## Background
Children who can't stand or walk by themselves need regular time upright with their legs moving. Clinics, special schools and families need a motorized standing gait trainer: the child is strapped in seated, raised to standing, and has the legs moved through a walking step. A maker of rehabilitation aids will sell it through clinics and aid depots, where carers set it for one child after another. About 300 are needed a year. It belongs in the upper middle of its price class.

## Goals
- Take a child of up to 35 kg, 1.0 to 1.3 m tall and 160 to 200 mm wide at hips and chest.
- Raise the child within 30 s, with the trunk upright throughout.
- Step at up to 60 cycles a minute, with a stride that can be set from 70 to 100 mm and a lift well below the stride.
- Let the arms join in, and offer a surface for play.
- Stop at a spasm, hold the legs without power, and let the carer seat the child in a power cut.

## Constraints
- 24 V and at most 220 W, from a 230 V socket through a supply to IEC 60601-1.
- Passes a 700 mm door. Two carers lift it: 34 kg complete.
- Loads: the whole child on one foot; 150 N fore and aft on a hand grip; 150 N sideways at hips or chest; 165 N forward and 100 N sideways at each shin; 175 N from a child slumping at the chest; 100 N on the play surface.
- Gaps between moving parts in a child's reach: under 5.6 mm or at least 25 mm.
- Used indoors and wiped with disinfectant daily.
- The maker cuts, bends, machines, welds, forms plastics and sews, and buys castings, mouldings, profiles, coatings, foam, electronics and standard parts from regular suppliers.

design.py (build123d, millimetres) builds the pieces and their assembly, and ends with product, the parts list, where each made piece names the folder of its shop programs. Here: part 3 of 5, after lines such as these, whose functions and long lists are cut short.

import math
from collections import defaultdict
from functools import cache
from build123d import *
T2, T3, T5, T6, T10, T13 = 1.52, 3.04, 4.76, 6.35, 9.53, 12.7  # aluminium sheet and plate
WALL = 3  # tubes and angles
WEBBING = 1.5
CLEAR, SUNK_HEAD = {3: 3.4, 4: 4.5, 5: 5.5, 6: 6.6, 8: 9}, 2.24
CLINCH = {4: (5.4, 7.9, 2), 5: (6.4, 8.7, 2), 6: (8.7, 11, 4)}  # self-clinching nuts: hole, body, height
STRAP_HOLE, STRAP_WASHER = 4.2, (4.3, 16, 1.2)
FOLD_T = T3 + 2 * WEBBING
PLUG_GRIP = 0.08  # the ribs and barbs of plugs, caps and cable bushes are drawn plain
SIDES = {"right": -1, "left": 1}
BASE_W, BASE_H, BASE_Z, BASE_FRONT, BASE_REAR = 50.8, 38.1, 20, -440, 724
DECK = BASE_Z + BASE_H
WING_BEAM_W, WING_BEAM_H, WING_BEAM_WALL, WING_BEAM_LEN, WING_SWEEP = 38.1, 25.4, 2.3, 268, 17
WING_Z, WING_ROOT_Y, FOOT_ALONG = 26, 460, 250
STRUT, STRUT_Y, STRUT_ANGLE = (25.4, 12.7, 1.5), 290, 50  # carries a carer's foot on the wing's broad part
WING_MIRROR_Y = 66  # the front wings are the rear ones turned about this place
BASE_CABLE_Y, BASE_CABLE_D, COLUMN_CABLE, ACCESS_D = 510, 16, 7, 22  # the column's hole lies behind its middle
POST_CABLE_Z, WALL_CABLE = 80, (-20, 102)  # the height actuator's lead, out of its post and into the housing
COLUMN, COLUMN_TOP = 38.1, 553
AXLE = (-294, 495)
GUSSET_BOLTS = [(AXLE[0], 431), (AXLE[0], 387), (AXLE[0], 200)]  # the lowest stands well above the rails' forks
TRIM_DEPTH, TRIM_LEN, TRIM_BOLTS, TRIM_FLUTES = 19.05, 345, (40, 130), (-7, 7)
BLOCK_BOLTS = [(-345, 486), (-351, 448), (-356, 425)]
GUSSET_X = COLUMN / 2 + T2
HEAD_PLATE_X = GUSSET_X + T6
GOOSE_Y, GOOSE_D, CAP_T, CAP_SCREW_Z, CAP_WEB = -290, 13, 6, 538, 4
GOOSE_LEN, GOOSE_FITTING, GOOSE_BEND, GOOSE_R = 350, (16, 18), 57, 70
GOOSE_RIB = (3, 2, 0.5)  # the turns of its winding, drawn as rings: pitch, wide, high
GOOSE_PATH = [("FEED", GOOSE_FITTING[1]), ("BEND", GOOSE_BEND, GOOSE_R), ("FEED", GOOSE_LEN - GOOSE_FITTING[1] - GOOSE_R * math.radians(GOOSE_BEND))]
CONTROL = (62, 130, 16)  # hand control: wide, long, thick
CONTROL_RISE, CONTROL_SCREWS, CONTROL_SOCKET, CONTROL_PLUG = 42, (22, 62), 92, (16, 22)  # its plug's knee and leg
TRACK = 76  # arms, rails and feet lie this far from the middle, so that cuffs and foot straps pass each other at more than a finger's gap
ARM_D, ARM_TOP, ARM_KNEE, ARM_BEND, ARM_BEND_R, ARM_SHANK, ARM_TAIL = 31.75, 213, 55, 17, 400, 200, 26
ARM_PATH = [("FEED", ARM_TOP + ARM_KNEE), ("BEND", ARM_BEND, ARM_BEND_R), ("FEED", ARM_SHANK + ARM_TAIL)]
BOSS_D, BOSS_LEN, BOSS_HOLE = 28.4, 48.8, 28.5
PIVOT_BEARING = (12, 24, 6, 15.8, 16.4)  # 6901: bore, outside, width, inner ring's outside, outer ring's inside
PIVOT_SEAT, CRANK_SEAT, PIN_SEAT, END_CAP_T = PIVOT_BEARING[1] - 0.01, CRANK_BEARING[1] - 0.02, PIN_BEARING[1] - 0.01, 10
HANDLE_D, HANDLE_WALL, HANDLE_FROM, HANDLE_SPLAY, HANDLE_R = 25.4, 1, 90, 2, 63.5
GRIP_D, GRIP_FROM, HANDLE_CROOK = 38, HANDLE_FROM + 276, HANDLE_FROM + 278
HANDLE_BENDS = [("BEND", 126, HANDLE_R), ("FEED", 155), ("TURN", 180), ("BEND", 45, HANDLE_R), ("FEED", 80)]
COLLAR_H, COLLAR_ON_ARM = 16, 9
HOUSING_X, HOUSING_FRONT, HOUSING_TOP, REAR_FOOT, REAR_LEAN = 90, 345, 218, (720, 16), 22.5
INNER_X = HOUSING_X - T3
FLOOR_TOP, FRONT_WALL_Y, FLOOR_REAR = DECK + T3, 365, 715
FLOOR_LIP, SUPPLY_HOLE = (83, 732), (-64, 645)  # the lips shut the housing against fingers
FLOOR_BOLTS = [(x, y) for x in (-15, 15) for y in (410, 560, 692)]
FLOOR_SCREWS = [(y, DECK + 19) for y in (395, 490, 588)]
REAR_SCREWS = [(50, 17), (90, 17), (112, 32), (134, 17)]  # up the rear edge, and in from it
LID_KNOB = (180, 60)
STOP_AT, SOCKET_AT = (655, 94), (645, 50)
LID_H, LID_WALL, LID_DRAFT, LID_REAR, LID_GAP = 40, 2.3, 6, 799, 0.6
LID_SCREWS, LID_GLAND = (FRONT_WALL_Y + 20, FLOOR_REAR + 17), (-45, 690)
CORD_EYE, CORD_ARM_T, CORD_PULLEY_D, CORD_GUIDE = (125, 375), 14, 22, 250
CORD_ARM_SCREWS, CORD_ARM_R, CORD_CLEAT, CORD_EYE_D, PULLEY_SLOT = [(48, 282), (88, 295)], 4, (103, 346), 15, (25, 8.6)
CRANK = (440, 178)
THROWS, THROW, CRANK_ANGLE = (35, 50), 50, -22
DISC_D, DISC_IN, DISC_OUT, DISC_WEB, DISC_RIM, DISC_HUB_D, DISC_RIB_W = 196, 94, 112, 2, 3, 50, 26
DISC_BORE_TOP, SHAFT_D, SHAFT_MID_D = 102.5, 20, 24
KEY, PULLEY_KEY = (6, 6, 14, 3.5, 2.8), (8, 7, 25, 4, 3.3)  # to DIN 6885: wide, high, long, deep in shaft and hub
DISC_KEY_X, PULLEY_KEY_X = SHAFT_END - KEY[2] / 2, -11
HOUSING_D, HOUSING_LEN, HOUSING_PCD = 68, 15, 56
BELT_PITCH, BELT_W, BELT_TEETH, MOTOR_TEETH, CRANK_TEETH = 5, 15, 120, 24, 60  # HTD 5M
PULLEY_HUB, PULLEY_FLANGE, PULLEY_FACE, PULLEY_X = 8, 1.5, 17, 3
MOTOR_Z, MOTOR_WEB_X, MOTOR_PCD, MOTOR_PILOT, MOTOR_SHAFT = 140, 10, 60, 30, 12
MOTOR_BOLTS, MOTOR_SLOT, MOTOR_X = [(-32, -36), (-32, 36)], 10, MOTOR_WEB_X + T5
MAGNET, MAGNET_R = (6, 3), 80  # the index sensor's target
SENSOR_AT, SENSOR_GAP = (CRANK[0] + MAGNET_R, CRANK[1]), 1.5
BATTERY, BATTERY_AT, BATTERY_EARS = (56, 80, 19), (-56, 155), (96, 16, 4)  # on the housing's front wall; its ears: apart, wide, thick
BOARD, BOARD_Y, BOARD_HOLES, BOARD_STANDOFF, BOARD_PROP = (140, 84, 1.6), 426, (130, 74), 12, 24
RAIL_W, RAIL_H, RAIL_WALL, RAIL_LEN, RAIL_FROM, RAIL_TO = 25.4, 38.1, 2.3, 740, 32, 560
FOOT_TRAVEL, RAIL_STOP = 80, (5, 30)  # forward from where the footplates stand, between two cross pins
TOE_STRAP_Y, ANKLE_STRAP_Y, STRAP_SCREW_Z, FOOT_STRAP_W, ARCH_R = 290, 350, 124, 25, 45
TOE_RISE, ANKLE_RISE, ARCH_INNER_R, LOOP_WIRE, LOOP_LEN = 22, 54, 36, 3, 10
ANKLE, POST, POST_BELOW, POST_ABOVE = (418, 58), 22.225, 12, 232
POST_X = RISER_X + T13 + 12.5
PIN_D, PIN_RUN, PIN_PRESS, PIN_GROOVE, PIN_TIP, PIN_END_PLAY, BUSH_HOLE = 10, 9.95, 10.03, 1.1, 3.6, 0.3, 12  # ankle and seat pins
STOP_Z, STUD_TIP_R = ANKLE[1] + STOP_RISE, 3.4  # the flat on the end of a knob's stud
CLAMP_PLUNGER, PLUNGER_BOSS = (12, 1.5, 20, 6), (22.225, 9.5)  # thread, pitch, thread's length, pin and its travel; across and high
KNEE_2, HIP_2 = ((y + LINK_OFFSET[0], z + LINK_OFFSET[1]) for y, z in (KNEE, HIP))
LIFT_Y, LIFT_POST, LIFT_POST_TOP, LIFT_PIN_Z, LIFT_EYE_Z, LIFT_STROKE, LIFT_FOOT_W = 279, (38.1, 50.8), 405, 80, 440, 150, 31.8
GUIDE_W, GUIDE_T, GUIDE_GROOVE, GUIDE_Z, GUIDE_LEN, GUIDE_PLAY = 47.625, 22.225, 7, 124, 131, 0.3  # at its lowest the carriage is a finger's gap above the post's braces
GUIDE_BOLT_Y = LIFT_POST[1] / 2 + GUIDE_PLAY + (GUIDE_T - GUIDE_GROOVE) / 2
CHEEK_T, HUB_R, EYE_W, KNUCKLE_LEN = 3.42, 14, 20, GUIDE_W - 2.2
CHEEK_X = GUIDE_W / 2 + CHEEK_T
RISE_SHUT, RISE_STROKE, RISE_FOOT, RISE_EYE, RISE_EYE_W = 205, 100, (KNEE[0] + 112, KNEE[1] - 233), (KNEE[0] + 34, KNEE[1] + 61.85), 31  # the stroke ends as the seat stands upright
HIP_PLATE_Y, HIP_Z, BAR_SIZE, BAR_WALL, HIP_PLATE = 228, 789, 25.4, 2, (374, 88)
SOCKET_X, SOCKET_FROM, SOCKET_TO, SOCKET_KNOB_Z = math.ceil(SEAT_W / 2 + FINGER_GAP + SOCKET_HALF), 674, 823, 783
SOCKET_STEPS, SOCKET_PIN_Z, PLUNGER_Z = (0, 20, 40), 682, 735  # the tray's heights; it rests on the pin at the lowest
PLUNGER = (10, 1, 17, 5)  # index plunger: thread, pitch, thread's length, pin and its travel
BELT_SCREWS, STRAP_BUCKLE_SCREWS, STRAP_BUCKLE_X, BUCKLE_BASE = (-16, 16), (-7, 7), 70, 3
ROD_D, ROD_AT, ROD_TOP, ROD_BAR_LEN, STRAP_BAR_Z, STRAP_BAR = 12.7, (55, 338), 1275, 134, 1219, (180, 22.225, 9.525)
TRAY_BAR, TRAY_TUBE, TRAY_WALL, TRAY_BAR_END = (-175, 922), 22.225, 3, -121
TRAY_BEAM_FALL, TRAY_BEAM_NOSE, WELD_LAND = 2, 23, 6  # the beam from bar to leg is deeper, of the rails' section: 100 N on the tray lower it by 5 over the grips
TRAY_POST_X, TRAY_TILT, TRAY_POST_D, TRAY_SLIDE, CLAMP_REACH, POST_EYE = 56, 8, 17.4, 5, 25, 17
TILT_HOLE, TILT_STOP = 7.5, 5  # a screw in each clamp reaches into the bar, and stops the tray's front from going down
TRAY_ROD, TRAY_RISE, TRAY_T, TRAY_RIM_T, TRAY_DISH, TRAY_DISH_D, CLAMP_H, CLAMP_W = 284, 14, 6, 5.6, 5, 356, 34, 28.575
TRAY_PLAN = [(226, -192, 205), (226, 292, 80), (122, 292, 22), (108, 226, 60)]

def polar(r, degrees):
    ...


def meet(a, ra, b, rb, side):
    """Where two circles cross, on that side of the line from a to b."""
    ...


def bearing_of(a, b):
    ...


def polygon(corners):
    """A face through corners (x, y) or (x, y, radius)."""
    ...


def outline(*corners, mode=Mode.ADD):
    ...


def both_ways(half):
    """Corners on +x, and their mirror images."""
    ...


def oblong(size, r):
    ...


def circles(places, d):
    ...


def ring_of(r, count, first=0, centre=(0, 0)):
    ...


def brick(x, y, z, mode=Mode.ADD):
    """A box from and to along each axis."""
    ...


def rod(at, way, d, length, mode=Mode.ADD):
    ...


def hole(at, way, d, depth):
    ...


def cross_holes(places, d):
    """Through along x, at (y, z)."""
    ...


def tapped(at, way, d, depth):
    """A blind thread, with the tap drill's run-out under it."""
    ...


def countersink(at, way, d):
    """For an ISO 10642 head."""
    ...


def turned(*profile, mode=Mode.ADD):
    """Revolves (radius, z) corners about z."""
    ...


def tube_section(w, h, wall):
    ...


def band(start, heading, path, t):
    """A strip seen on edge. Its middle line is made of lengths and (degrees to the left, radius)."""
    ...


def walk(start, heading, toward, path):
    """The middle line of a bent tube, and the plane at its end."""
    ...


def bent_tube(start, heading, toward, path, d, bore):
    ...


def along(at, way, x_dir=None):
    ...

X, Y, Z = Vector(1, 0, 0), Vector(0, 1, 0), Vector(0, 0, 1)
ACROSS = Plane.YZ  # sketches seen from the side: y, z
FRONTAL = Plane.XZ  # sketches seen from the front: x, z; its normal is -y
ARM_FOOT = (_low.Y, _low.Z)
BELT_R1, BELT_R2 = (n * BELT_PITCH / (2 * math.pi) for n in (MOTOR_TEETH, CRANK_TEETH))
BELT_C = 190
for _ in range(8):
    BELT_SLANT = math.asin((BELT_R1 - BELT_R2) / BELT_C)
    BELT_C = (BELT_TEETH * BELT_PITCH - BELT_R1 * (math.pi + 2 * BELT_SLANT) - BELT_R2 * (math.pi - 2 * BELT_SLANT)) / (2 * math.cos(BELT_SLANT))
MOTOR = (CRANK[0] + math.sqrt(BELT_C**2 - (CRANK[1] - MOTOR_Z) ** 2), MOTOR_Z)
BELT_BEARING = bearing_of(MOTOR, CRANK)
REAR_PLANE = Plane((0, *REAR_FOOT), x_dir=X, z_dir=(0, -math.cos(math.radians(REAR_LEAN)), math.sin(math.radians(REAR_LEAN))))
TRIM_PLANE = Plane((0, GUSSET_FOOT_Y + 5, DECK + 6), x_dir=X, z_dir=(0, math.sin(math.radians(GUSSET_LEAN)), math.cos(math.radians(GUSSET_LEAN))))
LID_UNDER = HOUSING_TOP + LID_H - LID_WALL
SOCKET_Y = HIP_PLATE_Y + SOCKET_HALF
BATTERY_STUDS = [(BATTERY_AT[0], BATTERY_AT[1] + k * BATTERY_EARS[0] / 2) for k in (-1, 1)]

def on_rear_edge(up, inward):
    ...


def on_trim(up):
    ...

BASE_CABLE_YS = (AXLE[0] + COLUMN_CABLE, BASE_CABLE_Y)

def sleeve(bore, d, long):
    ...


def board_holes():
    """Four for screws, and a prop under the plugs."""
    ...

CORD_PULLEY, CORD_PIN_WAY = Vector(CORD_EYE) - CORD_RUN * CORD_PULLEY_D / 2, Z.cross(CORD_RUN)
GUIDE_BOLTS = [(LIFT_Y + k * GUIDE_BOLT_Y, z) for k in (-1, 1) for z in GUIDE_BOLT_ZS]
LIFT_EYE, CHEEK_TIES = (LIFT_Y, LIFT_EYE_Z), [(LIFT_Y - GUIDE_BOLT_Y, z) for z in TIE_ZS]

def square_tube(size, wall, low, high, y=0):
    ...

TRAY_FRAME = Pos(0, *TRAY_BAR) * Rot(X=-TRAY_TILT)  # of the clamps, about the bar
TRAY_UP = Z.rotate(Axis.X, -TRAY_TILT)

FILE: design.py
TILT_HOLES = [(TRAY_FRAME * Pos(s * TRAY_POST_X, (TILT_HOLE - TILT_STOP) / 2 - 0.02, TRAY_TUBE / 2)).position for s in (-1, 1)]
TRAY_BAR_ROOT, TRAY_BEAM_FRAME = SOCKET_X + RAIL_W / 2 + WELD_LAND, Pos(SOCKET_X, *TRAY_BAR) * Rot(X=-TRAY_BEAM_FALL)
TRAY_BEAM_END = round(SOCKET_Y - TRAY_BAR[0] + BAR_SIZE / 2 + 2 * WELD_LAND)
TRAY_LEG_TOP = TRAY_BAR[1] - (SOCKET_Y - TRAY_BAR[0]) * math.tan(math.radians(TRAY_BEAM_FALL)) - RAIL_H / 2 / math.cos(math.radians(TRAY_BEAM_FALL))


def make_tray_arm():  # passes the beam, and is welded to both its walls
    with BuildPart() as arm:
        with BuildSketch(ACROSS.offset(TRAY_BAR_END)):
            with Locations(TRAY_BAR):
                Circle(TRAY_TUBE / 2)
                Circle(TRAY_TUBE / 2 - TRAY_WALL, mode=Mode.SUBTRACT)
        extrude(amount=TRAY_BAR_ROOT - TRAY_BAR_END)
        for at in TILT_HOLES:
            hole(at, -TRAY_UP, TILT_HOLE, TRAY_TUBE / 2)
    return arm.part


def make_tray_beam():  # about the bar; it falls to the rear, clear of the tray's wing as that slides
    with BuildPart() as beam:
        with BuildSketch(FRONTAL.offset(TRAY_BEAM_NOSE)):
            tube_section(RAIL_W, RAIL_H, RAIL_WALL)
        extrude(amount=-TRAY_BEAM_NOSE - TRAY_BEAM_END)
        cross_holes([(0, 0)], 22.5)
    return beam.part


def make_tray_leg():  # square, welded under the beam's end: it can't turn in its socket
    with BuildPart() as leg:
        square_tube(BAR_SIZE, WALL, SOCKET_PIN_Z + RAIL_STOP[0] / 2, TRAY_LEG_TOP + WALL)
        split(bisect_by=Plane((0, 0, TRAY_LEG_TOP), z_dir=Z.rotate(Axis.X, -TRAY_BEAM_FALL)), keep=Keep.BOTTOM)
        for step in SOCKET_STEPS:
            hole((BAR_SIZE / 2, 0, PLUNGER_Z - step), -X, PLUNGER[3] + 0.2, WALL)
    return leg.part


CLAMP_SLIT, CLAMP_BORE, CLAMP_HOLE, CLAMP_R, CLAMP_END = 2, 22.255, 8.4, 12, CLAMP_REACH + 16


def clamp_plan():
    return polygon([(-CLAMP_W / 2, -CLAMP_W / 2, CLAMP_W / 2), (CLAMP_W / 2, -CLAMP_W / 2, CLAMP_W / 2), (CLAMP_W / 2, CLAMP_END), (-CLAMP_W / 2, CLAMP_END)])


def clamp_section():
    with BuildSketch() as section:
        outline((-CLAMP_W / 2 - 1, -CLAMP_H / 2), (CLAMP_END, -CLAMP_H / 2, CLAMP_R), (CLAMP_END, CLAMP_H / 2, CLAMP_R), (-CLAMP_W / 2 - 1, CLAMP_H / 2))
        circles([(CLAMP_REACH, 0)], CLAMP_BORE)
        Rectangle(2 * CLAMP_REACH, CLAMP_SLIT, mode=Mode.SUBTRACT)
    return section.sketch

def make_tray_clamp():  # about its post, at the bar's height
    with BuildPart() as clamp:
        extrude(ACROSS * clamp_section(), amount=CLAMP_W / 2, both=True)
        extrude(clamp_plan(), amount=CLAMP_H, both=True, mode=Mode.INTERSECT)
        hole((0, 0, -CLAMP_H / 2), Z, CLAMP_HOLE, CLAMP_H)
        hole((0, CLAMP_REACH, CLAMP_H / 2), -Z, TILT_STOP, CLAMP_H / 2)
    return clamp.part


POST_STUD, POST_THREAD, POST_LIFT, SADDLE = CLAMP_H + 12, 22, 2, (22, 14)


def tray_post_blank():
    r, top = TRAY_POST_D / 2, POST_EYE + 11.5
    with BuildPart() as post:
        turned((0, -POST_STUD), (3.2, -POST_STUD), (4, 0.8 - POST_STUD), (4, POST_LIFT), (r, POST_LIFT), (r, top - 0.6), (r - 0.6, top), (0, top))
    return post.part


def make_tray_post():  # a draw bolt: its hand wheel pulls the rod into the saddle and shuts the clamp, both at once
    with BuildPart() as post:
        add(tray_post_blank())
        hole((0, -20, POST_EYE - 0.05), Y, ROD_D + 0.1, 40)
    return post.part


def saddle_blank():
    return sleeve(TRAY_POST_D + 0.3, *SADDLE)


def make_rod_saddle():  # the foot of a tray post
    with BuildPart() as saddle:
        add(saddle_blank())
        hole((0, -20, POST_EYE), Y, ROD_D, 40)
    return saddle.part


def make_tray_rod():
    with BuildPart() as part:
        rod((0, 0, -TRAY_ROD / 2), Z, ROD_D, TRAY_ROD)
        for s in (-1, 1):
            tapped((0, 0, s * TRAY_ROD / 2), Z * -s, 5, 12)
    return part.part


TRAY_SCREW_X = 8


def make_tray_bracket():  # about the rod
    with BuildPart() as bracket:
        with BuildSketch(FRONTAL):
            outline(*both_ways([(5.6, -6.6, 6.5), (16, TRAY_RISE, 1)]))
            circles([(0, 0)], CLEAR[5])
        extrude(amount=T10 / 2, both=True)
        for s in (-1, 1):
            tapped((s * TRAY_SCREW_X, 0, TRAY_RISE), -Z, 4, 7)
    return bracket.part


TRAY_SCREWS = [(s * TRAY_POST_X + k * TRAY_SCREW_X, e * (TRAY_ROD + T10) / 2) for s in (-1, 1) for e in (-1, 1) for k in (-1, 1)]


def tray_plan():
    return polygon(both_ways(TRAY_PLAN))


def dish_profile(lift, reach):
    """The underside (lift 0) or the top of the dished sheet, from the middle outward."""
    r, shift, rim = TRAY_DISH_D / 2, lift * math.tan(math.radians(22.5)), TRAY_DISH + min(lift, TRAY_RIM_T)
    return [(0, lift), (r - TRAY_DISH - shift, lift, 7 - lift), (r - shift, rim, 4 + lift), (reach, rim)]


def make_tray():
    with BuildPart() as tray:
        turned(*dish_profile(0, 420), *reversed(dish_profile(TRAY_T, 420)))
        extrude(Pos(0, 0, -1) * tray_plan(), amount=TRAY_DISH + TRAY_T + 2, dir=Z, mode=Mode.INTERSECT)
        for x, y in TRAY_SCREWS:
            hole((x, y, 0), Z, 5.2, TRAY_T)
    return tray.part


# ================================================================ bought parts
KEY_AF = {3: 2.5, 4: 3, 5: 4, 6: 5, 8: 6}
CAP_HEAD = {4: 7, 5: 8.5, 6: 10, 8: 13}
BUTTON_HEAD = {3: (5.7, 1.65, 2), 4: (7.6, 2.2, 2.5), 5: (9.5, 2.75, 3), 6: (10.5, 3.3, 4), 8: (14, 4.4, 5)}
NUT = {5: (8, 4.7, 6.2), 6: (10, 5.2, 7), 8: (13, 6.8, 9.2), 10: (16, 8.4, 11.4)}


def hexagon(af, z, height, mode=Mode.ADD):
    with BuildSketch(Plane.XY.offset(z)) as section:
        RegularPolygon(af / 2, 6, major_radius=False)
    extrude(section.sketch, amount=height, mode=mode)


@cache
def make_screw(kind, d, length):
    r = d / 2
    shank = [(0, -length), (r - 0.6, -length), (r, 0.6 - length)]
    with BuildPart() as screw:
        if kind == "Cap":
            turned(*shank, (r, 0), (CAP_HEAD[d] / 2, 0), (CAP_HEAD[d] / 2, 0.9 * d), (CAP_HEAD[d] / 2 - 0.1 * d, d), (0, d))
            hexagon(KEY_AF[d], d, -0.55 * d, Mode.SUBTRACT)
        elif kind == "Button":
            head, high, af = BUTTON_HEAD[d]
            turned(*shank, (r, 0), (head / 2, 0), (head / 2, 0.15 * high), (0.38 * head, 0.72 * high, 0.3 * head), (0.62 * af, high), (0, high))
            hexagon(af, high, -0.65 * high, Mode.SUBTRACT)
        elif kind == "Countersunk":
            turned(*shank, (r, -0.62 * d), (1.12 * d, 0), (0, 0))
            hexagon(BUTTON_HEAD[d][2], 0, -0.4 * d, Mode.SUBTRACT)
        else:
            turned(*shank, (r, 0), (0, 0))
            hexagon(r, 0, -0.4 * d, Mode.SUBTRACT)
    return screw.part


@cache
def make_lock_nut(d):
    af, metal, high = NUT[d]
    with BuildPart() as nut:
        hexagon(af, 0, metal)
        turned((0, metal), (0.47 * af, metal), (0.4 * af, high), (0, high))
        hole((0, 0, 0), Z, d, high)
    return nut.part


def make_thin_nut(d, af, high):
    with BuildPart() as nut:
        hexagon(af, 0, high)
        hole((0, 0, 0), Z, d, high)
    return nut.part


def make_clinch_nut(d):
    shank, body, high = CLINCH[d]
    with BuildPart() as nut:
        turned((d / 2, -0.9), (shank / 2, -0.9), (shank / 2, 0), (body / 2, 0), (body / 2, high), (d / 2, high))
    return nut.part


def make_clinch_stud(d, long):
    with BuildPart() as stud:
        turned((0, 0), (d / 2, 0), (d / 2, long - 0.6), (d / 2 - 0.6, long), (0, long))
    return stud.part


def make_tapping_screw():
    with BuildPart() as screw:
        turned((0, -9.5), (0.4, -9.5), (2.1, -6.1), (2.1, 0), (4, 0), (4, 2), (2.6, 3.5), (0, 3.5))
        for w, h in ((2, 0.45), (0.45, 2)):
            brick((-w, w), (-h, h), (1.5, 3.5), Mode.SUBTRACT)
    return screw.part


@cache
def make_ring(bore, d, high):
    with BuildPart() as ring:
        rod((0, 0, 0), Z, d, high)
        hole((0, 0, 0), Z, bore, high)
    return ring.part


def make_inner_ring(size):
    return make_ring(size[0], size[3], size[2])


def make_outer_ring(size):
    return sleeve(size[4], size[1], size[2])


def make_bush(bore, d, long, flange):
    with BuildPart() as bush:
        turned((bore / 2 + 0.02, 1), (flange / 2, 1), (flange / 2, 0), (d / 2, 0), (d / 2, 1.5 - long), (d / 2 - 0.3, 1 - long), (bore / 2 + 0.02, 1 - long))
    return bush.part


def make_dowel(d, long):
    with BuildPart() as pin:
        turned((0, 0), (0.4 * d, 0), (d / 2, 0.1 * d), (d / 2, long - 0.1 * d), (0.4 * d, long), (0, long))
    return pin.part


def make_e_clip():
    with BuildPart() as clip:
        with BuildSketch():
            Circle(8)
            Circle(4, mode=Mode.SUBTRACT)
            outline((0, -3.3), (9, -4.5), (9, 4.5), (0, 3.3), mode=Mode.SUBTRACT)
        extrude(amount=1)
    return clip.part


def make_key(size, rounded):
    with BuildPart() as key:
        with BuildSketch():
            (SlotOverall if rounded else Rectangle)(size[2], size[0])
        extrude(amount=size[1])
    return key.part


KNOB_H = 45


def make_ball_knob(stud):
    with BuildPart() as knob:
        turned((0, -stud), (STUD_TIP_R, -stud), (4, 0.6 - stud), (4, 0), (13, 0, 1.5), (14.5, 15), (0, 15))
        with Locations((0, 0, 29)):
            Sphere(19)
        brick((-20, 20), (-20, 20), (KNOB_H, KNOB_H + 5), Mode.SUBTRACT)
        hole((0, 0, KNOB_H), -Z, 18, 1.5)
    return knob.part


def make_knob_cap(d):
    with BuildPart() as cap:
        turned((0, -1.5), (d / 2, -1.5), (d / 2, 0), (d / 2 - 1.5, 0.6), (0, 0.8))
    return cap.part


SMALL_KNOB_H, WING_KNOB_H, WING_STUD = 13, 42, 12


def make_small_knob():
    with BuildPart() as knob:
        turned((0, -10), (3, -10), (3, 0), (6, 0), (9.5, 4), (9.5, SMALL_KNOB_H, 1), (7.5, SMALL_KNOB_H), (7.5, SMALL_KNOB_H - 1.5), (0, SMALL_KNOB_H - 1.5))
    return knob.part


def make_wing_knob():
    with BuildPart() as knob:
        turned((0, -WING_STUD), (3, -WING_STUD), (3, 0), (8, 0), (8, 4), (4.5, 5), (4.5, 13), (8, 16), (9.5, WING_KNOB_H, 1), (7.5, WING_KNOB_H), (7.5, WING_KNOB_H - 1.5), (0, WING_KNOB_H - 1.5))
        with BuildSketch(Plane.XY.offset(WING_KNOB_H - 8)):
            SlotOverall(32, 8)
        extrude(amount=5)
    return knob.part


def make_hand_wheel():
    with BuildPart() as wheel:
        turned((4, 0), (12, 0), (16, 3), (16, 16, 2), (0, 16), (0, 14), (4, 14))
        for x, y in ring_of(17, 16):
            hole((x, y, 0), Z, 3.6, 13)
    return wheel.part


def make_plunger_body(size):
    d, _, long, pin = size
    with BuildPart() as body:
        turned((0, -long), (d / 2 - 0.6, -long), (d / 2, 0.6 - long), (d / 2, 0), (0, 0))
        hexagon(d + 3, 0, 6)
        hole((0, 0, -long), Z, pin + 0.06, long + 6)
    return body.part


def make_plunger_pin():
    r, tip = PLUNGER[3] / 2, -PLUNGER[2] - PLUNGER[3]
    with BuildPart() as pin:
        turned((0, tip), (r - 0.4, tip), (r, tip + 0.4), (r, 6.3), (6.5, 6.3), (6.5, 14, 4), (10.5, 18, 1.5), (10.5, 26.3, 5), (0, 26.3))
    return pin.part


def make_clamp_plunger_pin():  # turned, its knob screws the body's end on to the bar; slackened and pulled, it lifts the sprung pin
    r, tip = CLAMP_PLUNGER[3] / 2, -CLAMP_PLUNGER[2] - CLAMP_PLUNGER[3]
    with BuildPart() as pin:
        turned((0, tip), (r - 0.6, tip), (r, tip + 0.6), (r, 6.3), (9, 6.3), (9, 12), (14, 15), (14, 26, 2), (0, 26))
        for x, y in ring_of(16, 8):
            hole((x, y, 12), Z, 7, 14)
    return pin.part


def make_cam_buckle(wide, screws):  # the webbing runs along y over its base; drawn shut
    half, cam = wide / 2 + 1, (20, BUCKLE_BASE + WEBBING + 4.5)
    with BuildPart() as buckle:
        with BuildSketch(Plane((0, 11, 0))):
            RectangleRounded(2 * half + 5, 38, 3)
        extrude(amount=BUCKLE_BASE)
        for s in (-1, 1):
            with BuildSketch(ACROSS.offset(s * half)):
                outline((cam[0] - 9, 0), (cam[0] + 7, 0), (cam[0] + 7, 14, 5), (cam[0] - 6, 14, 5))
            extrude(amount=s * 2.5)
        with BuildSketch(ACROSS):
            with Locations(cam):
                Circle(4.5)
            outline((cam[0], 10.5), (cam[0] + 24, 8.5, 1), (cam[0] + 24, 11, 1), (cam[0], 13))
        extrude(amount=half, both=True)
        for x in screws:
            hole((x, 0, 0), Z, CLEAR[5], BUCKLE_BASE)
            countersink((x, 0, BUCKLE_BASE), -Z, 5)
    return buckle.part


def make_tube_plug(w, h, wall):
    with BuildPart() as plug:
        with BuildSketch():
            RectangleRounded(w, h, 1.5)
        extrude(amount=2)
        with BuildSketch():
            RectangleRounded(w - 2 * wall + PLUG_GRIP, h - 2 * wall + PLUG_GRIP, 1)
        extrude(amount=-10)
    return plug.part


def make_round_plug(d, wall):
    with BuildPart() as plug:
        r = (d + PLUG_GRIP) / 2 - wall
        turned((0, -10), (r, -10), (r, 0), (d / 2, 0), (d / 2, 2.5, 1.5), (0, 2.5))
    return plug.part


def make_rivet_nut():  # M8, as set in the lower wall
    with BuildPart() as nut:
        turned((4, -1.5), (7.5, -1.5), (7.5, 0), (5.5, 0), (5.5, 15), (4, 15))
    return nut.part


def make_levelling_foot():
    with BuildPart() as foot:
        turned((0, -12), (15, -12), (15, -8), (7, -6), (0, -6))
        hexagon(14, -6, 6)
        rod((0, 0, 0), Z, 8, 25)
    return foot.part


def make_cable_gland():  # M16 x 1.5
    with BuildPart() as gland:
        turned((0, -8), (8, -8), (8, 0), (7.6, 0), (7.6, 5.5), (10.6, 5.5), (10.6, 19), (10, 21), (7.6, 25), (0, 25))
        hexagon(19, 0, 3.5)
        hole((0, 0, -8), Z, 10, 33)
    return gland.part


def make_cable_bush():
    r = (BASE_CABLE_D + PLUG_GRIP) / 2
    with BuildPart() as bush:
        turned((5.75, 1.2), (8.8, 1.2), (8.8, 0), (r, 0), (r, -6), (r - 0.6, -7), (5.75, -7))
    return bush.part


def make_hole_plug():
    r = (ACCESS_D + PLUG_GRIP) / 2
    with BuildPart() as plug:
        turned((0, 1.8), (r + 2.2, 1.8, 1), (r + 2.2, 0), (r, 0), (r, -8), (r - 0.6, -9), (r - 1.4, -9), (r - 1.4, 0), (0, 0))
    return plug.part


def make_eye_bolt():
    with BuildPart() as eye:
        turned((0, -8), (2.5, -8), (2.5, 0), (5, 0), (3, 4), (0, 4))
        with Locations(Location((0, 0, 10), (90, 0, 0))):
            Torus(6, 2)
    return eye.part


def make_strap_loop():
    with BuildPart() as loop:
        with BuildSketch(FRONTAL) as wire:
            with Locations((FOOT_STRAP_W / 2 + LOOP_WIRE, 0)):
                Circle(LOOP_WIRE / 2)
        sweep(wire.sketch, oblong((FOOT_STRAP_W + 2 * LOOP_WIRE, LOOP_LEN), 2.5).outer_wire())
    return loop.part


def make_foam_grip():
    with BuildPart() as grip:
        path = [("FEED", HANDLE_CROOK - GRIP_FROM), *HANDLE_BENDS]
        bent_tube((0, 0, GRIP_FROM), Z, -Y, path, GRIP_D, HANDLE_D)
    return grip.part


def make_lever_clamp():  # quick-release collar with a stepped bore, its lugs on +x and the lever swung to the rear
    with BuildPart() as clamp:
        with BuildSketch():
            Circle(ARM_D / 2 + 3)
            with Locations((ARM_D / 2 + 5, 0)):
                RectangleRounded(14, 22, 3)
            Circle(HANDLE_D / 2, mode=Mode.SUBTRACT)
            with Locations((ARM_D / 2 + 3, 0)):
                Rectangle(20, 3, mode=Mode.SUBTRACT)
        extrude(amount=COLLAR_H)
        hole((0, 0, 0), Z, ARM_D, COLLAR_ON_ARM)
        at = Vector(ARM_D / 2 + 6.5, 0, COLLAR_H / 2)
        rod(at - Y * 17, Y, 5, 36)
        rod(at - Y * 11, -Y, 11, 7)
        with BuildSketch(Plane.XY.offset(2)):
            with Locations((at.X, 17)):
                Circle(6.1)
            band((at.X, 17), 70, [12, (55, 26), 22], 4)
        extrude(amount=COLLAR_H - 4)
    return clamp.part


GOOSE_START = (0, GOOSE_Y, COLUMN_TOP + CAP_T)
GOOSE_END = walk(GOOSE_START, Z, -Y, GOOSE_PATH)[1]


def make_gooseneck():  # M10 x 1 at both ends
    (pitch, wide, high), middle, bare = GOOSE_RIB, walk(GOOSE_START, Z, -Y, GOOSE_PATH)[0], GOOSE_LEN - 2 * GOOSE_FITTING[1]
    rib = make_ring(GOOSE_D - 4 * high, GOOSE_D, wide)
    with BuildPart() as neck:
        bent_tube(GOOSE_START, Z, -Y, GOOSE_PATH, GOOSE_D - 2 * high, 6.5)
        add([along(middle @ u, middle % u) * rib for u in [(GOOSE_FITTING[1] + pitch * k + (pitch - wide) / 2) / GOOSE_LEN for k in range(int(bare / pitch))]])
        for at, way in ((Vector(GOOSE_START), -Z), (GOOSE_END.origin, GOOSE_END.z_dir)):
            rod(at, -way, *GOOSE_FITTING)
            rod(at, way, 10, 10)
            hole(at - way * GOOSE_FITTING[1], way, 6.5, GOOSE_FITTING[1] + 10)
    return neck.part


CONTROL_HOLES = [(z - sum(CONTROL_SCREWS) / 2, d) for z, d in (*((z, 4) for z in CONTROL_SCREWS), (CONTROL_SOCKET, 8))]


def make_hand_control():  # keys for start, stop, speed, rise and height
    w, long, t = CONTROL
    with BuildPart() as control:
        with BuildSketch():
            RectangleRounded(w, long, 8)
        extrude(amount=t)
        fillet(control.edges().group_by(Axis.Z)[-1], 3)
        with BuildSketch(Plane.XY.offset(t)):
            with Locations((0, -16)), GridLocations(24, 20, 2, 4):
                Circle(7)
            with Locations((0, 42)):
                RectangleRounded(42, 22, 2)
        extrude(amount=0.8)
        for z, d in CONTROL_HOLES:
            hole((0, z, 0), Z, d, 8)
    return control.part


def make_control_plug():  # angled, M8 x 1; the lead leaves along -y
    knee, leg = CONTROL_PLUG
    with BuildPart() as plug:
        turned((0, -6), (3.5, -6), (4, -5.5), (4, 0), (6, 0), (6, knee + 6, 3), (0, knee + 6))
        rod((0, 0, knee), -Y, 10, leg)
    return plug.part


def make_pulley(teeth, bore, hub, key, phase):
    r, top = teeth * BELT_PITCH / (2 * math.pi) - 0.57, PULLEY_HUB + 2 * PULLEY_FLANGE + PULLEY_FACE
    with BuildPart() as pulley:
        with BuildSketch(Plane.XY.offset(PULLEY_HUB + PULLEY_FLANGE)):
            groove = [(r, -1.7), (r - 1.3, -1.6), (r - 2.16, -0.7), (r - 2.16, 0.7), (r - 1.3, 1.6), (r, 1.7)]
            add(Face(Wire.make_polygon([polar(u, turn) + polar(v, turn + 90) for k in range(teeth) for turn in [phase + 360 * k / teeth] for u, v in groove])))
        extrude(amount=PULLEY_FACE)
        for z in (PULLEY_HUB, top - PULLEY_FLANGE):
            rod((0, 0, z), Z, 2 * r + 4.8, PULLEY_FLANGE)
        rod((0, 0, 0), Z, hub, PULLEY_HUB)
        hole((0, 0, 0), Z, bore, top)
        brick((0, bore / 2 + key[1]), (-key[0] / 2, key[0] / 2), (0, top), Mode.SUBTRACT)
        hole((0, 0, PULLEY_HUB / 2), Y, 5, hub)
    return pulley.part


BELT_RUN = BELT_C * math.cos(BELT_SLANT)
MOTOR_PHASE = math.degrees(math.pi / 2 - BELT_SLANT + BELT_PITCH / 2 / BELT_R1)
CRANK_PHASE = math.degrees(math.pi / 2 - BELT_SLANT - (BELT_PITCH / 2 - BELT_RUN) % BELT_PITCH / BELT_R2)


def on_belt(s, h):
    """The point s along the loop, clockwise from the top of the motor's pulley, and h outside the pitch line."""
    a, wrap = BELT_SLANT, BELT_R2 * (math.pi - 2 * BELT_SLANT)
    if s < BELT_RUN:
        return (BELT_R1 + h) * math.sin(a) + s * math.cos(a), (BELT_R1 + h) * math.cos(a) - s * math.sin(a)
    if (s := s - BELT_RUN) < wrap:
        return BELT_C + (BELT_R2 + h) * math.sin(a + s / BELT_R2), (BELT_R2 + h) * math.cos(a + s / BELT_R2)
    if (s := s - wrap) < BELT_RUN:
        return BELT_C + (BELT_R2 + h) * math.sin(a) - s * math.cos(a), -(BELT_R2 + h) * math.cos(a) - s * math.sin(a)
    t = a - math.pi / 2 - (s - BELT_RUN) / BELT_R1
    return (BELT_R1 + h) * math.cos(t), (BELT_R1 + h) * math.sin(t)


def make_toothed_belt():
    tooth, back = [(-1.7, -0.6), (-0.8, -2.4), (0.8, -2.4), (1.7, -0.6)], 1.17
    inside = [on_belt((k + 0.5) * BELT_PITCH + u, h) for k in range(BELT_TEETH) for u, h in tooth]
    (x1, y1), (x2, y2) = on_belt(0, back), on_belt(BELT_RUN, back)
    with BuildPart() as belt:
        with BuildLine() as rim:
            Line((x1, y1), (x2, y2))
            ThreePointArc((x2, y2), (BELT_C + BELT_R2 + back, 0), (x2, -y2))
            Line((x2, -y2), (x1, -y1))
            ThreePointArc((x1, -y1), (-BELT_R1 - back, 0), (x1, y1))
        extrude(Face(rim.wire(), [Wire.make_polygon(inside)]), amount=BELT_W / 2, both=True)
    return belt.part


MOTOR_AXIS, MOTOR_REAR, MOTOR_BRAKE = (33, -26), -150, (46, 25)  # the motor's own axis as x, z, its end, and its brake


def make_gear_motor():  # about its output, on the mounting face; the motor points forward
    with BuildPart() as motor:
        with BuildSketch(ACROSS):
            RectangleRounded(76, 76, 18)
        extrude(amount=52)
        fillet(motor.edges().group_by(Axis.X)[-1], 5)
        rod((MOTOR_AXIS[0], 30, MOTOR_AXIS[1]), -Y, 36, 80)
        rod((MOTOR_AXIS[0], -42, MOTOR_AXIS[1]), -Y, 63, -MOTOR_REAR - 56)
        rod((MOTOR_AXIS[0], MOTOR_REAR, MOTOR_AXIS[1]), Y, 44, 14)  # encoder cap
        rod((MOTOR_AXIS[0], 38, MOTOR_AXIS[1]), Y, *MOTOR_BRAKE)  # on the worm's far end
        rod((MOTOR_AXIS[0], 30, MOTOR_AXIS[1]), Y, 36, 8)
        rod((0, 0, 0), -X, MOTOR_PILOT, 3)
        hole((-3, 0, 0), X, MOTOR_SHAFT + 0.1, 40)
        for y, z in ring_of(MOTOR_PCD / 2, 4, 45):
            hole((0, y, z), X, 6, 12)
    return motor.part


def make_gear_motor_shaft():  # with its key on +x
    with BuildPart() as shaft:
        rod((0, 0, -46), Z, MOTOR_SHAFT, 74)
        brick((0, MOTOR_SHAFT / 2 + 1.5), (-2, 2), (3, 25))
    return shaft.part


LIFT_SHUT = LIFT_EYE_Z - LIFT_PIN_Z


def eye(z, d, pin, wide=EYE_W):
    rod((-wide / 2, 0, z), X, d, wide)
    cross_holes([(0, z)], pin)


def make_lift_actuator():  # in line: motor below, spindle above
    with BuildPart() as housing:
        with BuildSketch(Plane.XY.offset(14)):
            RectangleRounded(LIFT_FOOT_W, 36, 8)
        extrude(amount=LIFT_SHUT - 58)
        brick((-LIFT_FOOT_W / 2, LIFT_FOOT_W / 2), (-9, 9), (0, 14))
        eye(0, 18, 8.1, LIFT_FOOT_W)
        hole((0, 0, LIFT_SHUT - 44), -Z, 18.2, 20)
        hole((0, 0, LIFT_SHUT - 64), -Z, 23, LIFT_STROKE + 16)
    return housing.part


def make_lift_rod():  # about its eye, with the spindle nut at its inner end
    with BuildPart() as part:
        rod((0, 0, 0), -Z, 18, LIFT_STROKE + 80)
        rod((0, 0, -LIFT_STROKE - 64), -Z, 22.8, 16)
        eye(0, 20, PIN_D + 0.1)
    return part.part


def make_rise_actuator():  # about its rear eye, with the motor on +y
    with BuildPart() as housing:
        with BuildSketch(Plane.XY.offset(14)):
            with Locations((0, 19)):
                SlotCenterToCenter(38, 42, rotation=90)
        extrude(amount=30)
        fillet(housing.edges().group_by(Axis.Z)[0] + housing.edges().group_by(Axis.Z)[-1], 2.5)
        rod((0, 0, 44), Z, 31, RISE_SHUT - 64)
        rod((0, 38, 44), Z, 36, 62)
        brick((-EYE_W / 2, EYE_W / 2), (-10, 10), (0, 14))
        eye(0, 20, PIN_D + 0.1)
        hole((0, 0, RISE_SHUT - 20), -Z, 20.2, 18)
        hole((0, 0, RISE_SHUT - 38), -Z, 25, RISE_STROKE + 16)
    return housing.part


def make_rise_rod():  # about its eye
    with BuildPart() as part:
        rod((0, 0, 0), -Z, 19.8, RISE_STROKE + 54)
        rod((0, 0, -RISE_STROKE - 38), -Z, 24.8, 16)
        eye(0, 20, PIN_D + 0.1, RISE_EYE_W)
    return part.part


def make_release_lever():  # for a failed actuator: pulled, it frees the spindle against a brake; from standing, the back is first drawn 9 degrees to the rear by hand
    with BuildPart() as lever:
        with BuildSketch(Plane.XY.offset(14)):
            outline(*both_ways([(6, 32, 5), (6, 66, 8), (14, 76, 5), (14, 96, 8)]))
        extrude(amount=-4)
    return lever.part


def make_stop_body():  # panel's face on z = 0
    with BuildPart() as body:
        turned((0, -9.5), (8, -9.5), (8, 0), (10, 0), (10, 5, 1.2), (6.7, 5), (6.7, 0), (0, 0))
    return body.part


def make_stop_head():
    with BuildPart() as head:
        turned((0, 4), (6.6, 4), (6.6, 9), (15, 9, 1), (14.5, 24, 3), (0, 25))
        with BuildSketch(Plane.XY.offset(25)):
            for a in (0, 120, 240):
                SlotArc(CenterArc((0, 0), 8, a, 70), 1.2)
        extrude(amount=-1.3, mode=Mode.SUBTRACT)
    return head.part


def make_stop_contacts():
    with BuildPart() as contacts:
        brick((-9, 9), (-9, 9), (-28, -9.5))
        with Locations((0, 0, -31)), GridLocations(8.8, 13, 2, 2):
            Box(2.8, 0.5, 6)
    return contacts.part


def make_power_socket():  # keyed, two poles
    with BuildPart() as socket:
        turned((0, -12), (8, -12), (8, 0), (9.5, 0), (9.5, 2), (8, 2), (8, 8), (6, 8), (6, 0), (0, 0))
        with Locations((0, 0, -14.5)), GridLocations(7, 0, 2, 1):
            Cylinder(1.2, 5)
    return socket.part


def make_power_plug():
    with BuildPart() as plug:
        turned((0, 0.5), (5.9, 0.5), (5.9, 8), (8, 8), (8, 2.5), (9.5, 2.5), (9.5, 13), (7, 15), (6.5, 28), (4, 40), (0, 40))
    return plug.part


def make_cord_toggle():
    with BuildPart() as toggle:
        turned((2, 0), (4.5, 0), (7, -18, 2), (2, -18))
    return toggle.part


def make_ferrite():
    with BuildPart() as ferrite:
        turned((3, -18), (11, -18, 5), (11, 18, 5), (3, 18))
    return ferrite.part


def make_power_supply():
    with BuildPart() as supply:
        brick((-38, 38), (-95, 95), (0, 40))
        fillet(supply.edges(), 5)
    return supply.part


def make_mains_plug():  # CEE 7/17
    with BuildPart() as plug:
        turned((0, 0), (18, 0), (18, -18), (12, -36), (5, -50), (0, -50))
        for s in (-1, 1):
            rod((s * 9.5, 0, 0), Z, 4.8, 19)
    return plug.part


def make_backup_battery():  # its back on z = 0
    apart, wide, thick = BATTERY_EARS
    with BuildPart() as battery:
        with BuildSketch():
            RectangleRounded(*BATTERY[:2], 5)
        extrude(amount=BATTERY[2])
        fillet(battery.edges().group_by(Axis.Z)[-1], 3)
        with BuildSketch():
            SlotCenterToCenter(apart, wide, rotation=90)
            circles([(0, k * apart / 2) for k in (-1, 1)], CLEAR[5])
        extrude(amount=thick)
    return battery.part


def make_index_magnet():
    with BuildPart() as magnet:
        rod((0, 0, 0), Z, *MAGNET)
    return magnet.part


def make_index_sensor():  # face on z = 0
    with BuildPart() as sensor:
        turned((0, 0), (4, 0), (4, -28), (2.5, -32), (0, -32))
    return sensor.part


# ================================================================ where each copy lies, in the order of assembly
places, bodies, joins, benches = defaultdict(list), defaultdict(list), [], [[]]


class Link:
    """Pieces that move as one, with a frame of their own."""

    def __init__(self, name, frame=Location()):
        self.name, self.frame = name, frame

    def at(self, *p):
        return [round(v, 3) for v in (self.frame * Pos(*p)).position]

    def way(self, v):
        return [round(c, 5) for c in (self.frame * Pos(v)).position - self.frame.position]

    def copy(self, piece, place=Location()):
        places[piece].append(self.frame * place)
        bodies[self.name].append(name := f"{piece}-{len(places[piece])}")
        return name

    def step(self, names, way=None, travel=50, **how):
        benches[-1].append({"put": names, **({"from": self.way(way), "travel": travel} if way else {}), **how})

    def put(self, piece, place=Location(), way=None, travel=50, join=(), **how):
        """join: how it is joined, and to which copies."""
        self.step([name := self.copy(piece, place)], way, travel, **how)
        joins.extend([name, other, join[0]] for other in join[1:])
        return name

    def unit(self, pieces, place, way, travel=50):
        self.step(names := [self.copy(piece, place) for piece in pieces], way, travel)
        return names

    def screws(self, size, points, out):
        """out: the way that their heads face."""
        self.step(names := [self.copy(size, along(p, out)) for p in points], out, int(size.rpartition("x")[2]) + 1)
        return names

    def nuts(self, size, points, out, way, travel=14):
        self.step([self.copy("Lock nut " + size, along(p, out)) for p in points], way, travel)

    def bolts(self, size, points, out, grip, held_from=None):
        """held_from: where there is no room behind them, the nuts are brought first from that side."""
        nuts = size.split()[-1].partition("x")[0], [Vector(p) - out * grip for p in points], -out
        if held_from:
            self.nuts(*nuts, held_from, 30)
        self.screws(size, points, out)
        if not held_from:
            self.nuts(*nuts, -out)

    def clinch(self, piece, points, out, sheet):
        """Presses self-clinching nuts or studs into a sheet from the side out."""
        self.step(names := [self.copy(piece, along(p, -out if "stud" in piece else out)) for p in points], out, 16 if "stud" in piece else 5)
        joins.extend([name, sheet, "press"] for name in names)

    def washers(self, piece, points, out):
        self.step([self.copy(piece, along(p, out)) for p in points], out, 3)

    def anchor(self, at, out, across, size):
        """Slides a keeper into the fold of a narrow strap that lies on at, and screws both down under a wide washer."""
        self.put("Strap keeper", along(Vector(at) + out * WEBBING, out, across), across, FOOT_STRAP_W + 2)
        self.washers("Strap washer", [Vector(at) + out * FOLD_T], out)
        self.screws(size, [Vector(at) + out * (FOLD_T + STRAP_WASHER[2])], out)

    def sleeves(self, points, out):
        self.step([self.copy("Crush sleeve", along(p, -out)) for p in points], out, COLUMN)

    def knob(self, piece, at, out, high=KNOB_H, cap="Knob cap", travel=14):
        self.step(names := [self.copy(piece, along(at, out))], out, travel)
        self.put(cap, along(Vector(at) + out * high, out), out, 5, ("press", names[0]))
        return names[0]

    def bearing(self, size, place, inner_link, seat, way):
        outer = self.copy(f"Bearing {size} outer ring", place)
        self.step([outer, inner := Link(inner_link.name, self.frame).copy(f"Bearing {size} inner ring", place)], way, 15)
        joins.append([outer, seat, "press"])
        return inner

    def aside(self):
        benches.append([])

    def bring(self, group, way, travel):
        steps = benches.pop()
        benches[-1].append({"group": group, "steps": steps})
        self.step(["@" + group], way, travel)


def handed(s):
    """Turns a piece that is drawn for the left (+x) over to the right."""
    return Rot(Z=90 - 90 * s)


def from_side(x, points):
    return [(x, y, z) for y, z in points]


frame = Link("frame")
crank = Link("crank", Pos(0, *CRANK) * Rot(X=CRANK_ANGLE))  # its +y points to the right pin
carriage, seat, back = Link("carriage"), Link("seat"), Link("back")
crank_pins, arms, rails, calves = {}, {}, {}, {}
for side, s in SIDES.items():
    crank_pins[s] = tuple(crank.at(0, -s * THROW, 0)[1:])
    foot = meet(AXLE, math.hypot(*ARM_FOOT), crank_pins[s], RAIL_LEN, -1)
    arms[s] = Link(f"{side} arm", Pos(s * TRACK, *AXLE) * Rot(X=bearing_of(AXLE, foot) - bearing_of((0, 0), ARM_FOOT)))
    rails[s] = Link(f"{side} rail", Pos(s * TRACK, *foot) * Rot(X=bearing_of(foot, crank_pins[s])))
    calves[s] = Link(f"{side} calf", Pos(*rails[s].at(s * POST_X, *ANKLE)))
RISE_TILT, RISE_OPEN = bearing_of(RISE_FOOT, RISE_EYE) - 90, math.dist(RISE_FOOT, RISE_EYE)
actuator = Link("rise actuator", Pos(0, *RISE_FOOT) * Rot(X=RISE_TILT))
stay = Link("link", Pos(0, *KNEE_2) * Rot(X=bearing_of(KNEE_2, HIP_2) - 90))
neck_end, rear = Link("frame", along(GOOSE_END.origin, GOOSE_END.z_dir, X)), Link("frame", REAR_PLANE.location)
WING_TURNS = (Location(), Pos(0, 2 * WING_MIRROR_Y) * Rot(Z=180))


def build_base():
    """A TIG-welded frame, powder coated as one, under four wing covers."""
    beam, wings = frame.put("Base beam"), []
    for turn in WING_TURNS:
        for s in (-1, 1):
            over, out, top = Rot(Y=90 - 90 * s), Link("", turn).way(X * s), WING_Z + WING_BEAM_H
            place = turn * Pos(s * BASE_W / 2, WING_ROOT_Y, top - WING_BEAM_H / 2) * over * Rot(Z=WING_SWEEP)
            wing = frame.put("Wing beam", place, out, 30, ("weld", beam))
            strut = frame.put("Wing strut", turn * Pos(s * BASE_W / 2, STRUT_Y, top - STRUT[1] / 2) * over * Rot(Z=STRUT_ANGLE), Z, 30, ("weld", beam, wing))
            wings.append((turn, s, place, wing, strut))
    post = frame.put("Lift post", way=Z, join=("weld", beam))
    column = frame.put("Front column", way=Z, join=("weld", beam))
    for piece, upright, wide in (("Post brace", post, LIFT_POST[0]), ("Column brace", column, COLUMN)):
        for s in (-1, 1):
            frame.put(piece, Pos(X=s * (wide + T5) / 2), Z, 20, ("weld", upright, beam))
    frame.put("Cable bush", Pos(0, BASE_CABLE_YS[0], DECK), Z, COLUMN_TOP - DECK + 8, ("press", beam))
    frame.put("Cable bush", along((0, LIFT_Y + LIFT_POST[1] / 2, POST_CABLE_Z), Y), Y, 10, ("press", post))
    for y, way in ((BASE_FRONT, -Y), (BASE_REAR, Y)):
        frame.put("Base plug", along((0, y, BASE_Z + BASE_H / 2), way, X), way, 12, ("press", beam))
    for turn, s, place, wing, strut in wings:
        x, y, _ = (place * Pos(FOOT_ALONG, 0, 0)).position
        frame.put("Rivet nut", Pos(x, y, WING_Z), -Z, 17, ("crimp", wing))
        frame.put("Thin nut M8", along((x, y, WING_Z - 1.5), -Z), -Z, 8)
        frame.put("Levelling foot", Pos(x, y, 12), -Z, 14)
        frame.put("Left wing" if s > 0 else "Right wing", turn, Z, 40, ("glue", wing, strut))  # acrylic foam tape
    return beam

def close_up(beam):
    """When all leads are laid and plugged into the board; the coiled one hangs from its gland until the rise actuator is in."""
    for y in BASE_CABLE_YS:
        frame.put("Hole plug", along((0, y, BASE_Z), -Z), -Z, 11, ("press", beam))
    frame.aside()
    frame.put("Top cover")
    frame.put("Cable gland", Pos(*LID_GLAND, LID_UNDER + LID_WALL), Z, 10)
    frame.put("Gland nut", along((*LID_GLAND, LID_UNDER), -Z), -Z, 8)
    frame.bring("top cover", Vector(0, -0.1, 1).normalized(), 45)
    frame.screws("Button screw M5x8", [(0, y, LID_UNDER + LID_WALL) for y in LID_SCREWS], Z)


def build_side(s):
    """A side plate with its crank bearing, and what else is let into it."""
    out, face = X * s, s * HOUSING_X
    frame.aside()
    housing = frame.put("Bearing housing", along((s * INNER_X, *CRANK), -out, Y))
    inner = frame.bearing(6004, along((s * INNER_X, *CRANK), -out), crank, housing, out)
    frame.put("Left side plate" if s > 0 else "Right side plate", Pos(X=s * (HOUSING_X - T3 / 2)), out, 10)
    frame.screws("Button screw M5x16", from_side(face, ring_of(HOUSING_PCD / 2, 4, 45, CRANK)), out)
    if s < 0:
        frame.unit(["Stop button", "Stop button head"], along((face, *STOP_AT), out), out, 12)
        frame.put("Stop button ring", along((-INNER_X, *STOP_AT), X), X, 10)
        frame.put("Stop button contacts", along((face, *STOP_AT), out, Y), X, 10)
        frame.put("Power socket", along((face, *SOCKET_AT), out, Y), out, 20)
        frame.put("Socket nut", along((-INNER_X, *SOCKET_AT), X), X, 16)
    else:
        frame.put("Index sensor", along((DISC_IN - SENSOR_GAP, *SENSOR_AT), X), -X, 8)
        frame.put("Sensor nut", along((INNER_X, *SENSOR_AT), -X), -X, 30)
    frame.bring(f"side {s + 2}", out, 45)
    frame.screws("Button screw M5x8", from_side(face, FLOOR_SCREWS), out)
    return inner


def build_rear_plate():
    rear.aside()
    plate = rear.put("Rear plate")
    rear.clinch("Clinch nut M5", [(s * x, y, 0) for x, y in CORD_ARM_SCREWS for s in (-1, 1)], -Z, plate)
    rear.clinch("Clinch nut M5", [(0, CORD_GUIDE, T3)], Z, plate)
    for s in (-1, 1):
        rear.clinch("Clinch nut M5", [(s * (INNER_X - T3), *at) for at in REAR_SCREWS], X * -s, plate)
        rear.clinch("Clinch nut M6", [(s * (INNER_X - T3), *LID_KNOB)], X * -s, plate)
    rear.put("Eye bolt", along((0, CORD_GUIDE, 0), -Z, Y), -Z, 10)
    frame.bring("rear plate", Y, 85)


def build_drive():
    motor_bolts = [(x, MOTOR[0] + y) for x, y in MOTOR_BOLTS]
    frame.sleeves([(x, y, DECK) for x, y in FLOOR_BOLTS], Z)
    frame.aside()
    floor = frame.put("Drive floor")
    for s in (-1, 1):
        frame.clinch("Clinch nut M5", from_side(s * (INNER_X - T3), FLOOR_SCREWS), X * -s, floor)
    frame.clinch("Clinch nut M5", [(0, y, LID_UNDER - T3) for y in LID_SCREWS], -Z, floor)
    frame.clinch("Clinch nut M6", [(x, y, DECK) for x, y in motor_bolts], -Z, floor)
    for x, y in board_holes():
        frame.put("Board standoff", Pos(x, y, DECK), -Z, 14, ("press", floor))
    frame.clinch("Clinch stud M5x15", [(x, FRONT_WALL_Y, z) for x, z in BATTERY_STUDS], -Y, floor)
    frame.bring("floor", Z, 30)
    frame.bolts("Button screw M6x50", [(x, y, FLOOR_TOP) for x, y in FLOOR_BOLTS], Z, T3 + BASE_H)
    for at in ((0, BASE_CABLE_Y), SUPPLY_HOLE):
        frame.put("Cable bush", Pos(*at, FLOOR_TOP), Z, 10, ("press", floor))
    frame.put("Cable bush", along((WALL_CABLE[0], FRONT_WALL_Y, WALL_CABLE[1]), -Y), -Y, 10, ("press", floor))
    frame.put("Control board", Pos(0, BOARD_Y, DECK + BOARD_STANDOFF), Z, 30)
    frame.screws("Button screw M3x6", [(x, y, DECK + BOARD_STANDOFF + BOARD[2]) for x, y in board_holes()[:4]], Z)
    frame.put("Backup battery", along((BATTERY_AT[0], FRONT_WALL_Y + T3, BATTERY_AT[1]), Y, X), Y, 15)
    frame.nuts("M5", [(x, FRONT_WALL_Y + T3 + BATTERY_EARS[2], z) for x, z in BATTERY_STUDS], Y, Y)
    frame.aside()
    frame.put("Motor bracket")
    motor = Link("motor shaft", Pos(0, *MOTOR) * Rot(X=BELT_BEARING))
    on_motor = along((PULLEY_X, 0, 0), -X, Y)
    frame.step([frame.copy("Gear motor", Pos(MOTOR_X, *MOTOR)), motor.copy("Gear motor shaft", on_motor)], X, 45)
    frame.screws("Button screw M6x16", from_side(MOTOR_WEB_X, ring_of(MOTOR_PCD / 2, 4, 45, MOTOR)), -X)
    motor.put("Motor pulley", on_motor, -X, 30)
    motor.screws("Set screw M5x6", [(on_motor * Pos(0, MOTOR_SHAFT / 2 + 6, PULLEY_HUB / 2)).position], -Z)
    frame.bring("motor", Z, 30)
    frame.washers("Washer M6", [(x, y, FLOOR_TOP + T5) for x, y in motor_bolts], Z)
    frame.screws("Button screw M6x16", [(x, y, FLOOR_TOP + T5 + 1.6) for x, y in motor_bolts], Z)
    inner = build_side(1)
    crank.aside()
    shaft = crank.put("Crank shaft", along((0, 0, 0), X, Y))
    crank.put("Pulley key", along((PULLEY_KEY_X, SHAFT_MID_D / 2 - PULLEY_KEY[3], 0), Y, X), Y, 8)
    crank.put("Crank pulley", along((PULLEY_X, 0, 0), -X, Y), -X, 110)
    crank.screws("Set screw M5x10", [(PULLEY_X - PULLEY_HUB / 2, 0, -SHAFT_MID_D / 2 - 10)], -Z)
    crank.bring("crank shaft", -X, 30)
    belt_x = PULLEY_X - PULLEY_HUB - PULLEY_FLANGE - PULLEY_FACE / 2
    frame.put("Toothed belt", Pos(belt_x, *MOTOR) * Rot(X=BELT_BEARING) * along((0, 0, 0), -X, Y), in_place="wound")
    joins.extend([ring, shaft, "press"] for ring in (inner, build_side(-1)))
    build_rear_plate()
    for s in (-1, 1):
        frame.screws("Button screw M5x8", from_side(s * HOUSING_X, [on_rear_edge(*at) for at in REAR_SCREWS]), X * s)
        frame.knob("Small knob", (s * HOUSING_X, *on_rear_edge(*LID_KNOB)), X * s, SMALL_KNOB_H, "Small cap")
        rear.aside()
        guide = Link("frame", rear.frame * Pos(Z=T3 + CORD_ARM_T / 2) * Rot(Y=90 - 90 * s))
        arm = guide.put("Cord arm")
        guide.put("Cord pulley", along(CORD_PULLEY, CORD_PIN_WAY), Z, 20)
        guide.put("Grooved pin 5x24", along(CORD_PULLEY - CORD_PIN_WAY * 12, CORD_PIN_WAY), CORD_PIN_WAY, 40, ("press", arm))
        rear.bring(f"cord arm {s + 2}", Z, 20)
        rear.screws("Button screw M5x20", [(s * x, y, T3 + CORD_ARM_T) for x, y in CORD_ARM_SCREWS], Z)
        crank.put("Shim 20x26x1", along((s * INNER_X, 0, 0), X * s), X * s, 20)
        crank.put("Disc key", along((s * DISC_KEY_X, -s * (SHAFT_D / 2 - KEY[3]), 0), Y * -s, X), X * s, 20)
        crank.aside()
        disc = crank.put("Crank disc", along((0, 0, 0), X * s, Y * -s))
        crank.put("Index magnet", along((s * (DISC_IN + 0.1), -s * MAGNET_R, 0), X * s), X * -s, 5, ("glue", disc))
        crank.bring(f"crank disc {s + 2}", X * s, 20)
        crank.put("Large washer M8", along((s * DISC_BORE_TOP, 0, 0), X * s), X * s, 10)
        crank.screws("Button screw M8x16", [(s * (DISC_BORE_TOP + 2), 0, 0)], X * s)


def build_lift():
    frame.step([frame.copy("Lift actuator", Pos(0, LIFT_Y, LIFT_PIN_Z)), Link("lift rod").copy("Lift actuator rod", Pos(0, *LIFT_EYE))], Z, LIFT_POST_TOP - DECK)
    frame.bolts("Button screw M8x60", [(-LIFT_POST[0] / 2 - T5, LIFT_Y, LIFT_PIN_Z)], -X, LIFT_POST[0] + 2 * T5)


def build_carriage():
    for k in (-1, 1):
        carriage.put("Guide block", Pos(Y=LIFT_Y + k * GUIDE_BOLT_Y) * handed(-k), Y * k, 12)
    for s in (-1, 1):
        carriage.put("Carriage cheek", Pos(X=s * (CHEEK_X - CHEEK_T / 2)), X * s, 20)
    carriage.bolts("Button screw M6x65", from_side(-CHEEK_X, GUIDE_BOLTS), -X, 2 * CHEEK_X)
    for at in CHEEK_TIES:
        carriage.put("Cheek tie", along((-GUIDE_W / 2, *at), X), -Y, 20)
    carriage.bolts("Button screw M6x65", from_side(-CHEEK_X, CHEEK_TIES), -X, 2 * CHEEK_X)
    pin_through(carriage, LIFT_EYE, Z)


def build_front():
    trim_bolts = [on_trim(up) for up in TRIM_BOLTS]
    frame.sleeves(from_side(COLUMN / 2, GUSSET_BOLTS), X)
    for s in (-1, 1):
        frame.put("Gusset", Pos(X=s * (GUSSET_X - T2 / 2)), X * s, 20)
    frame.bolts("Button screw M5x50", from_side(-GUSSET_X, GUSSET_BOLTS), -X, 2 * GUSSET_X)
    frame.aside()
    frame.put("Front trim", TRIM_PLANE.location)
    frame.sleeves(from_side(COLUMN / 2, trim_bolts), X)
    frame.bring("trim", -Y, 30)
    frame.bolts("Button screw M5x50", from_side(-GUSSET_X, trim_bolts), -X, 2 * GUSSET_X)
    frame.put("Head block", way=-Y, travel=70)
    for s in (-1, 1):
        frame.put("Head plate", Pos(X=s * (HEAD_PLATE_X - T6 / 2)), X * s, 20)
    frame.washers("Washer M6", from_side(-HEAD_PLATE_X, BLOCK_BOLTS), -X)
    frame.bolts("Cap screw M6x65", from_side(-HEAD_PLATE_X - 1.6, BLOCK_BOLTS), -X, 2 * HEAD_PLATE_X + 1.6)
    frame.put("Swing axle", along((0, *AXLE), X), X, 130)
    frame.aside()
    frame.put("Column cap")
    frame.put("Gooseneck nut", along((0, GOOSE_Y, COLUMN_TOP + CAP_T - CAP_WEB), -Z, X), -Z, 14)
    frame.put("Gooseneck", way=Z, travel=12)
    frame.bring("gooseneck", Z, 36)
    frame.put("Tapping screw", along((0, AXLE[0] - COLUMN / 2 - 3, CAP_SCREW_Z), -Y), -Y, 11)
    neck_end.put("Control holder", way=Z, travel=12)
    neck_end.put("Gooseneck nut", Pos(Z=T3), Z, 10)
    neck_end.put("Hand control", along((0, CONTROL_RISE, sum(CONTROL_SCREWS) / 2), Y, -X), Y, 10)
    neck_end.screws("Button screw M4x10", [(0, CONTROL_RISE - T3, z) for z in CONTROL_SCREWS], -Y)
    neck_end.put("Control plug", along((0, CONTROL_RISE, CONTROL_SOCKET), -Y, X), -Y, 8)


def build_arm(s):
    """A swing arm is joined to its rail on the bench, and both go on from the side."""
    arm, out, half = arms[s], X * s, BOSS_LEN / 2
    frame.put("Axle collar", along((s * HEAD_PLATE_X, *AXLE), out), out, 76)
    arm.aside()
    tube = arm.put("Swing arm")
    pivots = [(centre, holder, arm.put("Arm boss", along((0, *centre), X), X, 45, ("weld", tube))) for centre, holder in (((0, 0), frame), (ARM_FOOT, rails[s]))]
    for centre, holder, boss in pivots:
        arm.bearing(6901, along((-half, *centre), X), holder, boss, -X)
        Link(holder.name, arm.frame).put("Bearing spacer", along((PIVOT_BEARING[2] - half, *centre), X), X, 45)
        arm.bearing(6901, along((half, *centre), -X), holder, boss, X)
    low = walk((0, 0, ARM_TOP), -Z, -Y, ARM_PATH)[1]
    arm.put("Arm plug", along(low.origin, low.z_dir), low.z_dir, 12, ("press", tube))
    build_rail(s)
    build_fork(s)
    arm.bring(arm.name, out, 55)
    frame.put("End cap", along((s * (TRACK + half), *AXLE), out), out, 10)
    frame.screws("Countersunk screw M6x20", [(s * (TRACK + half + END_CAP_T), *AXLE)], out)
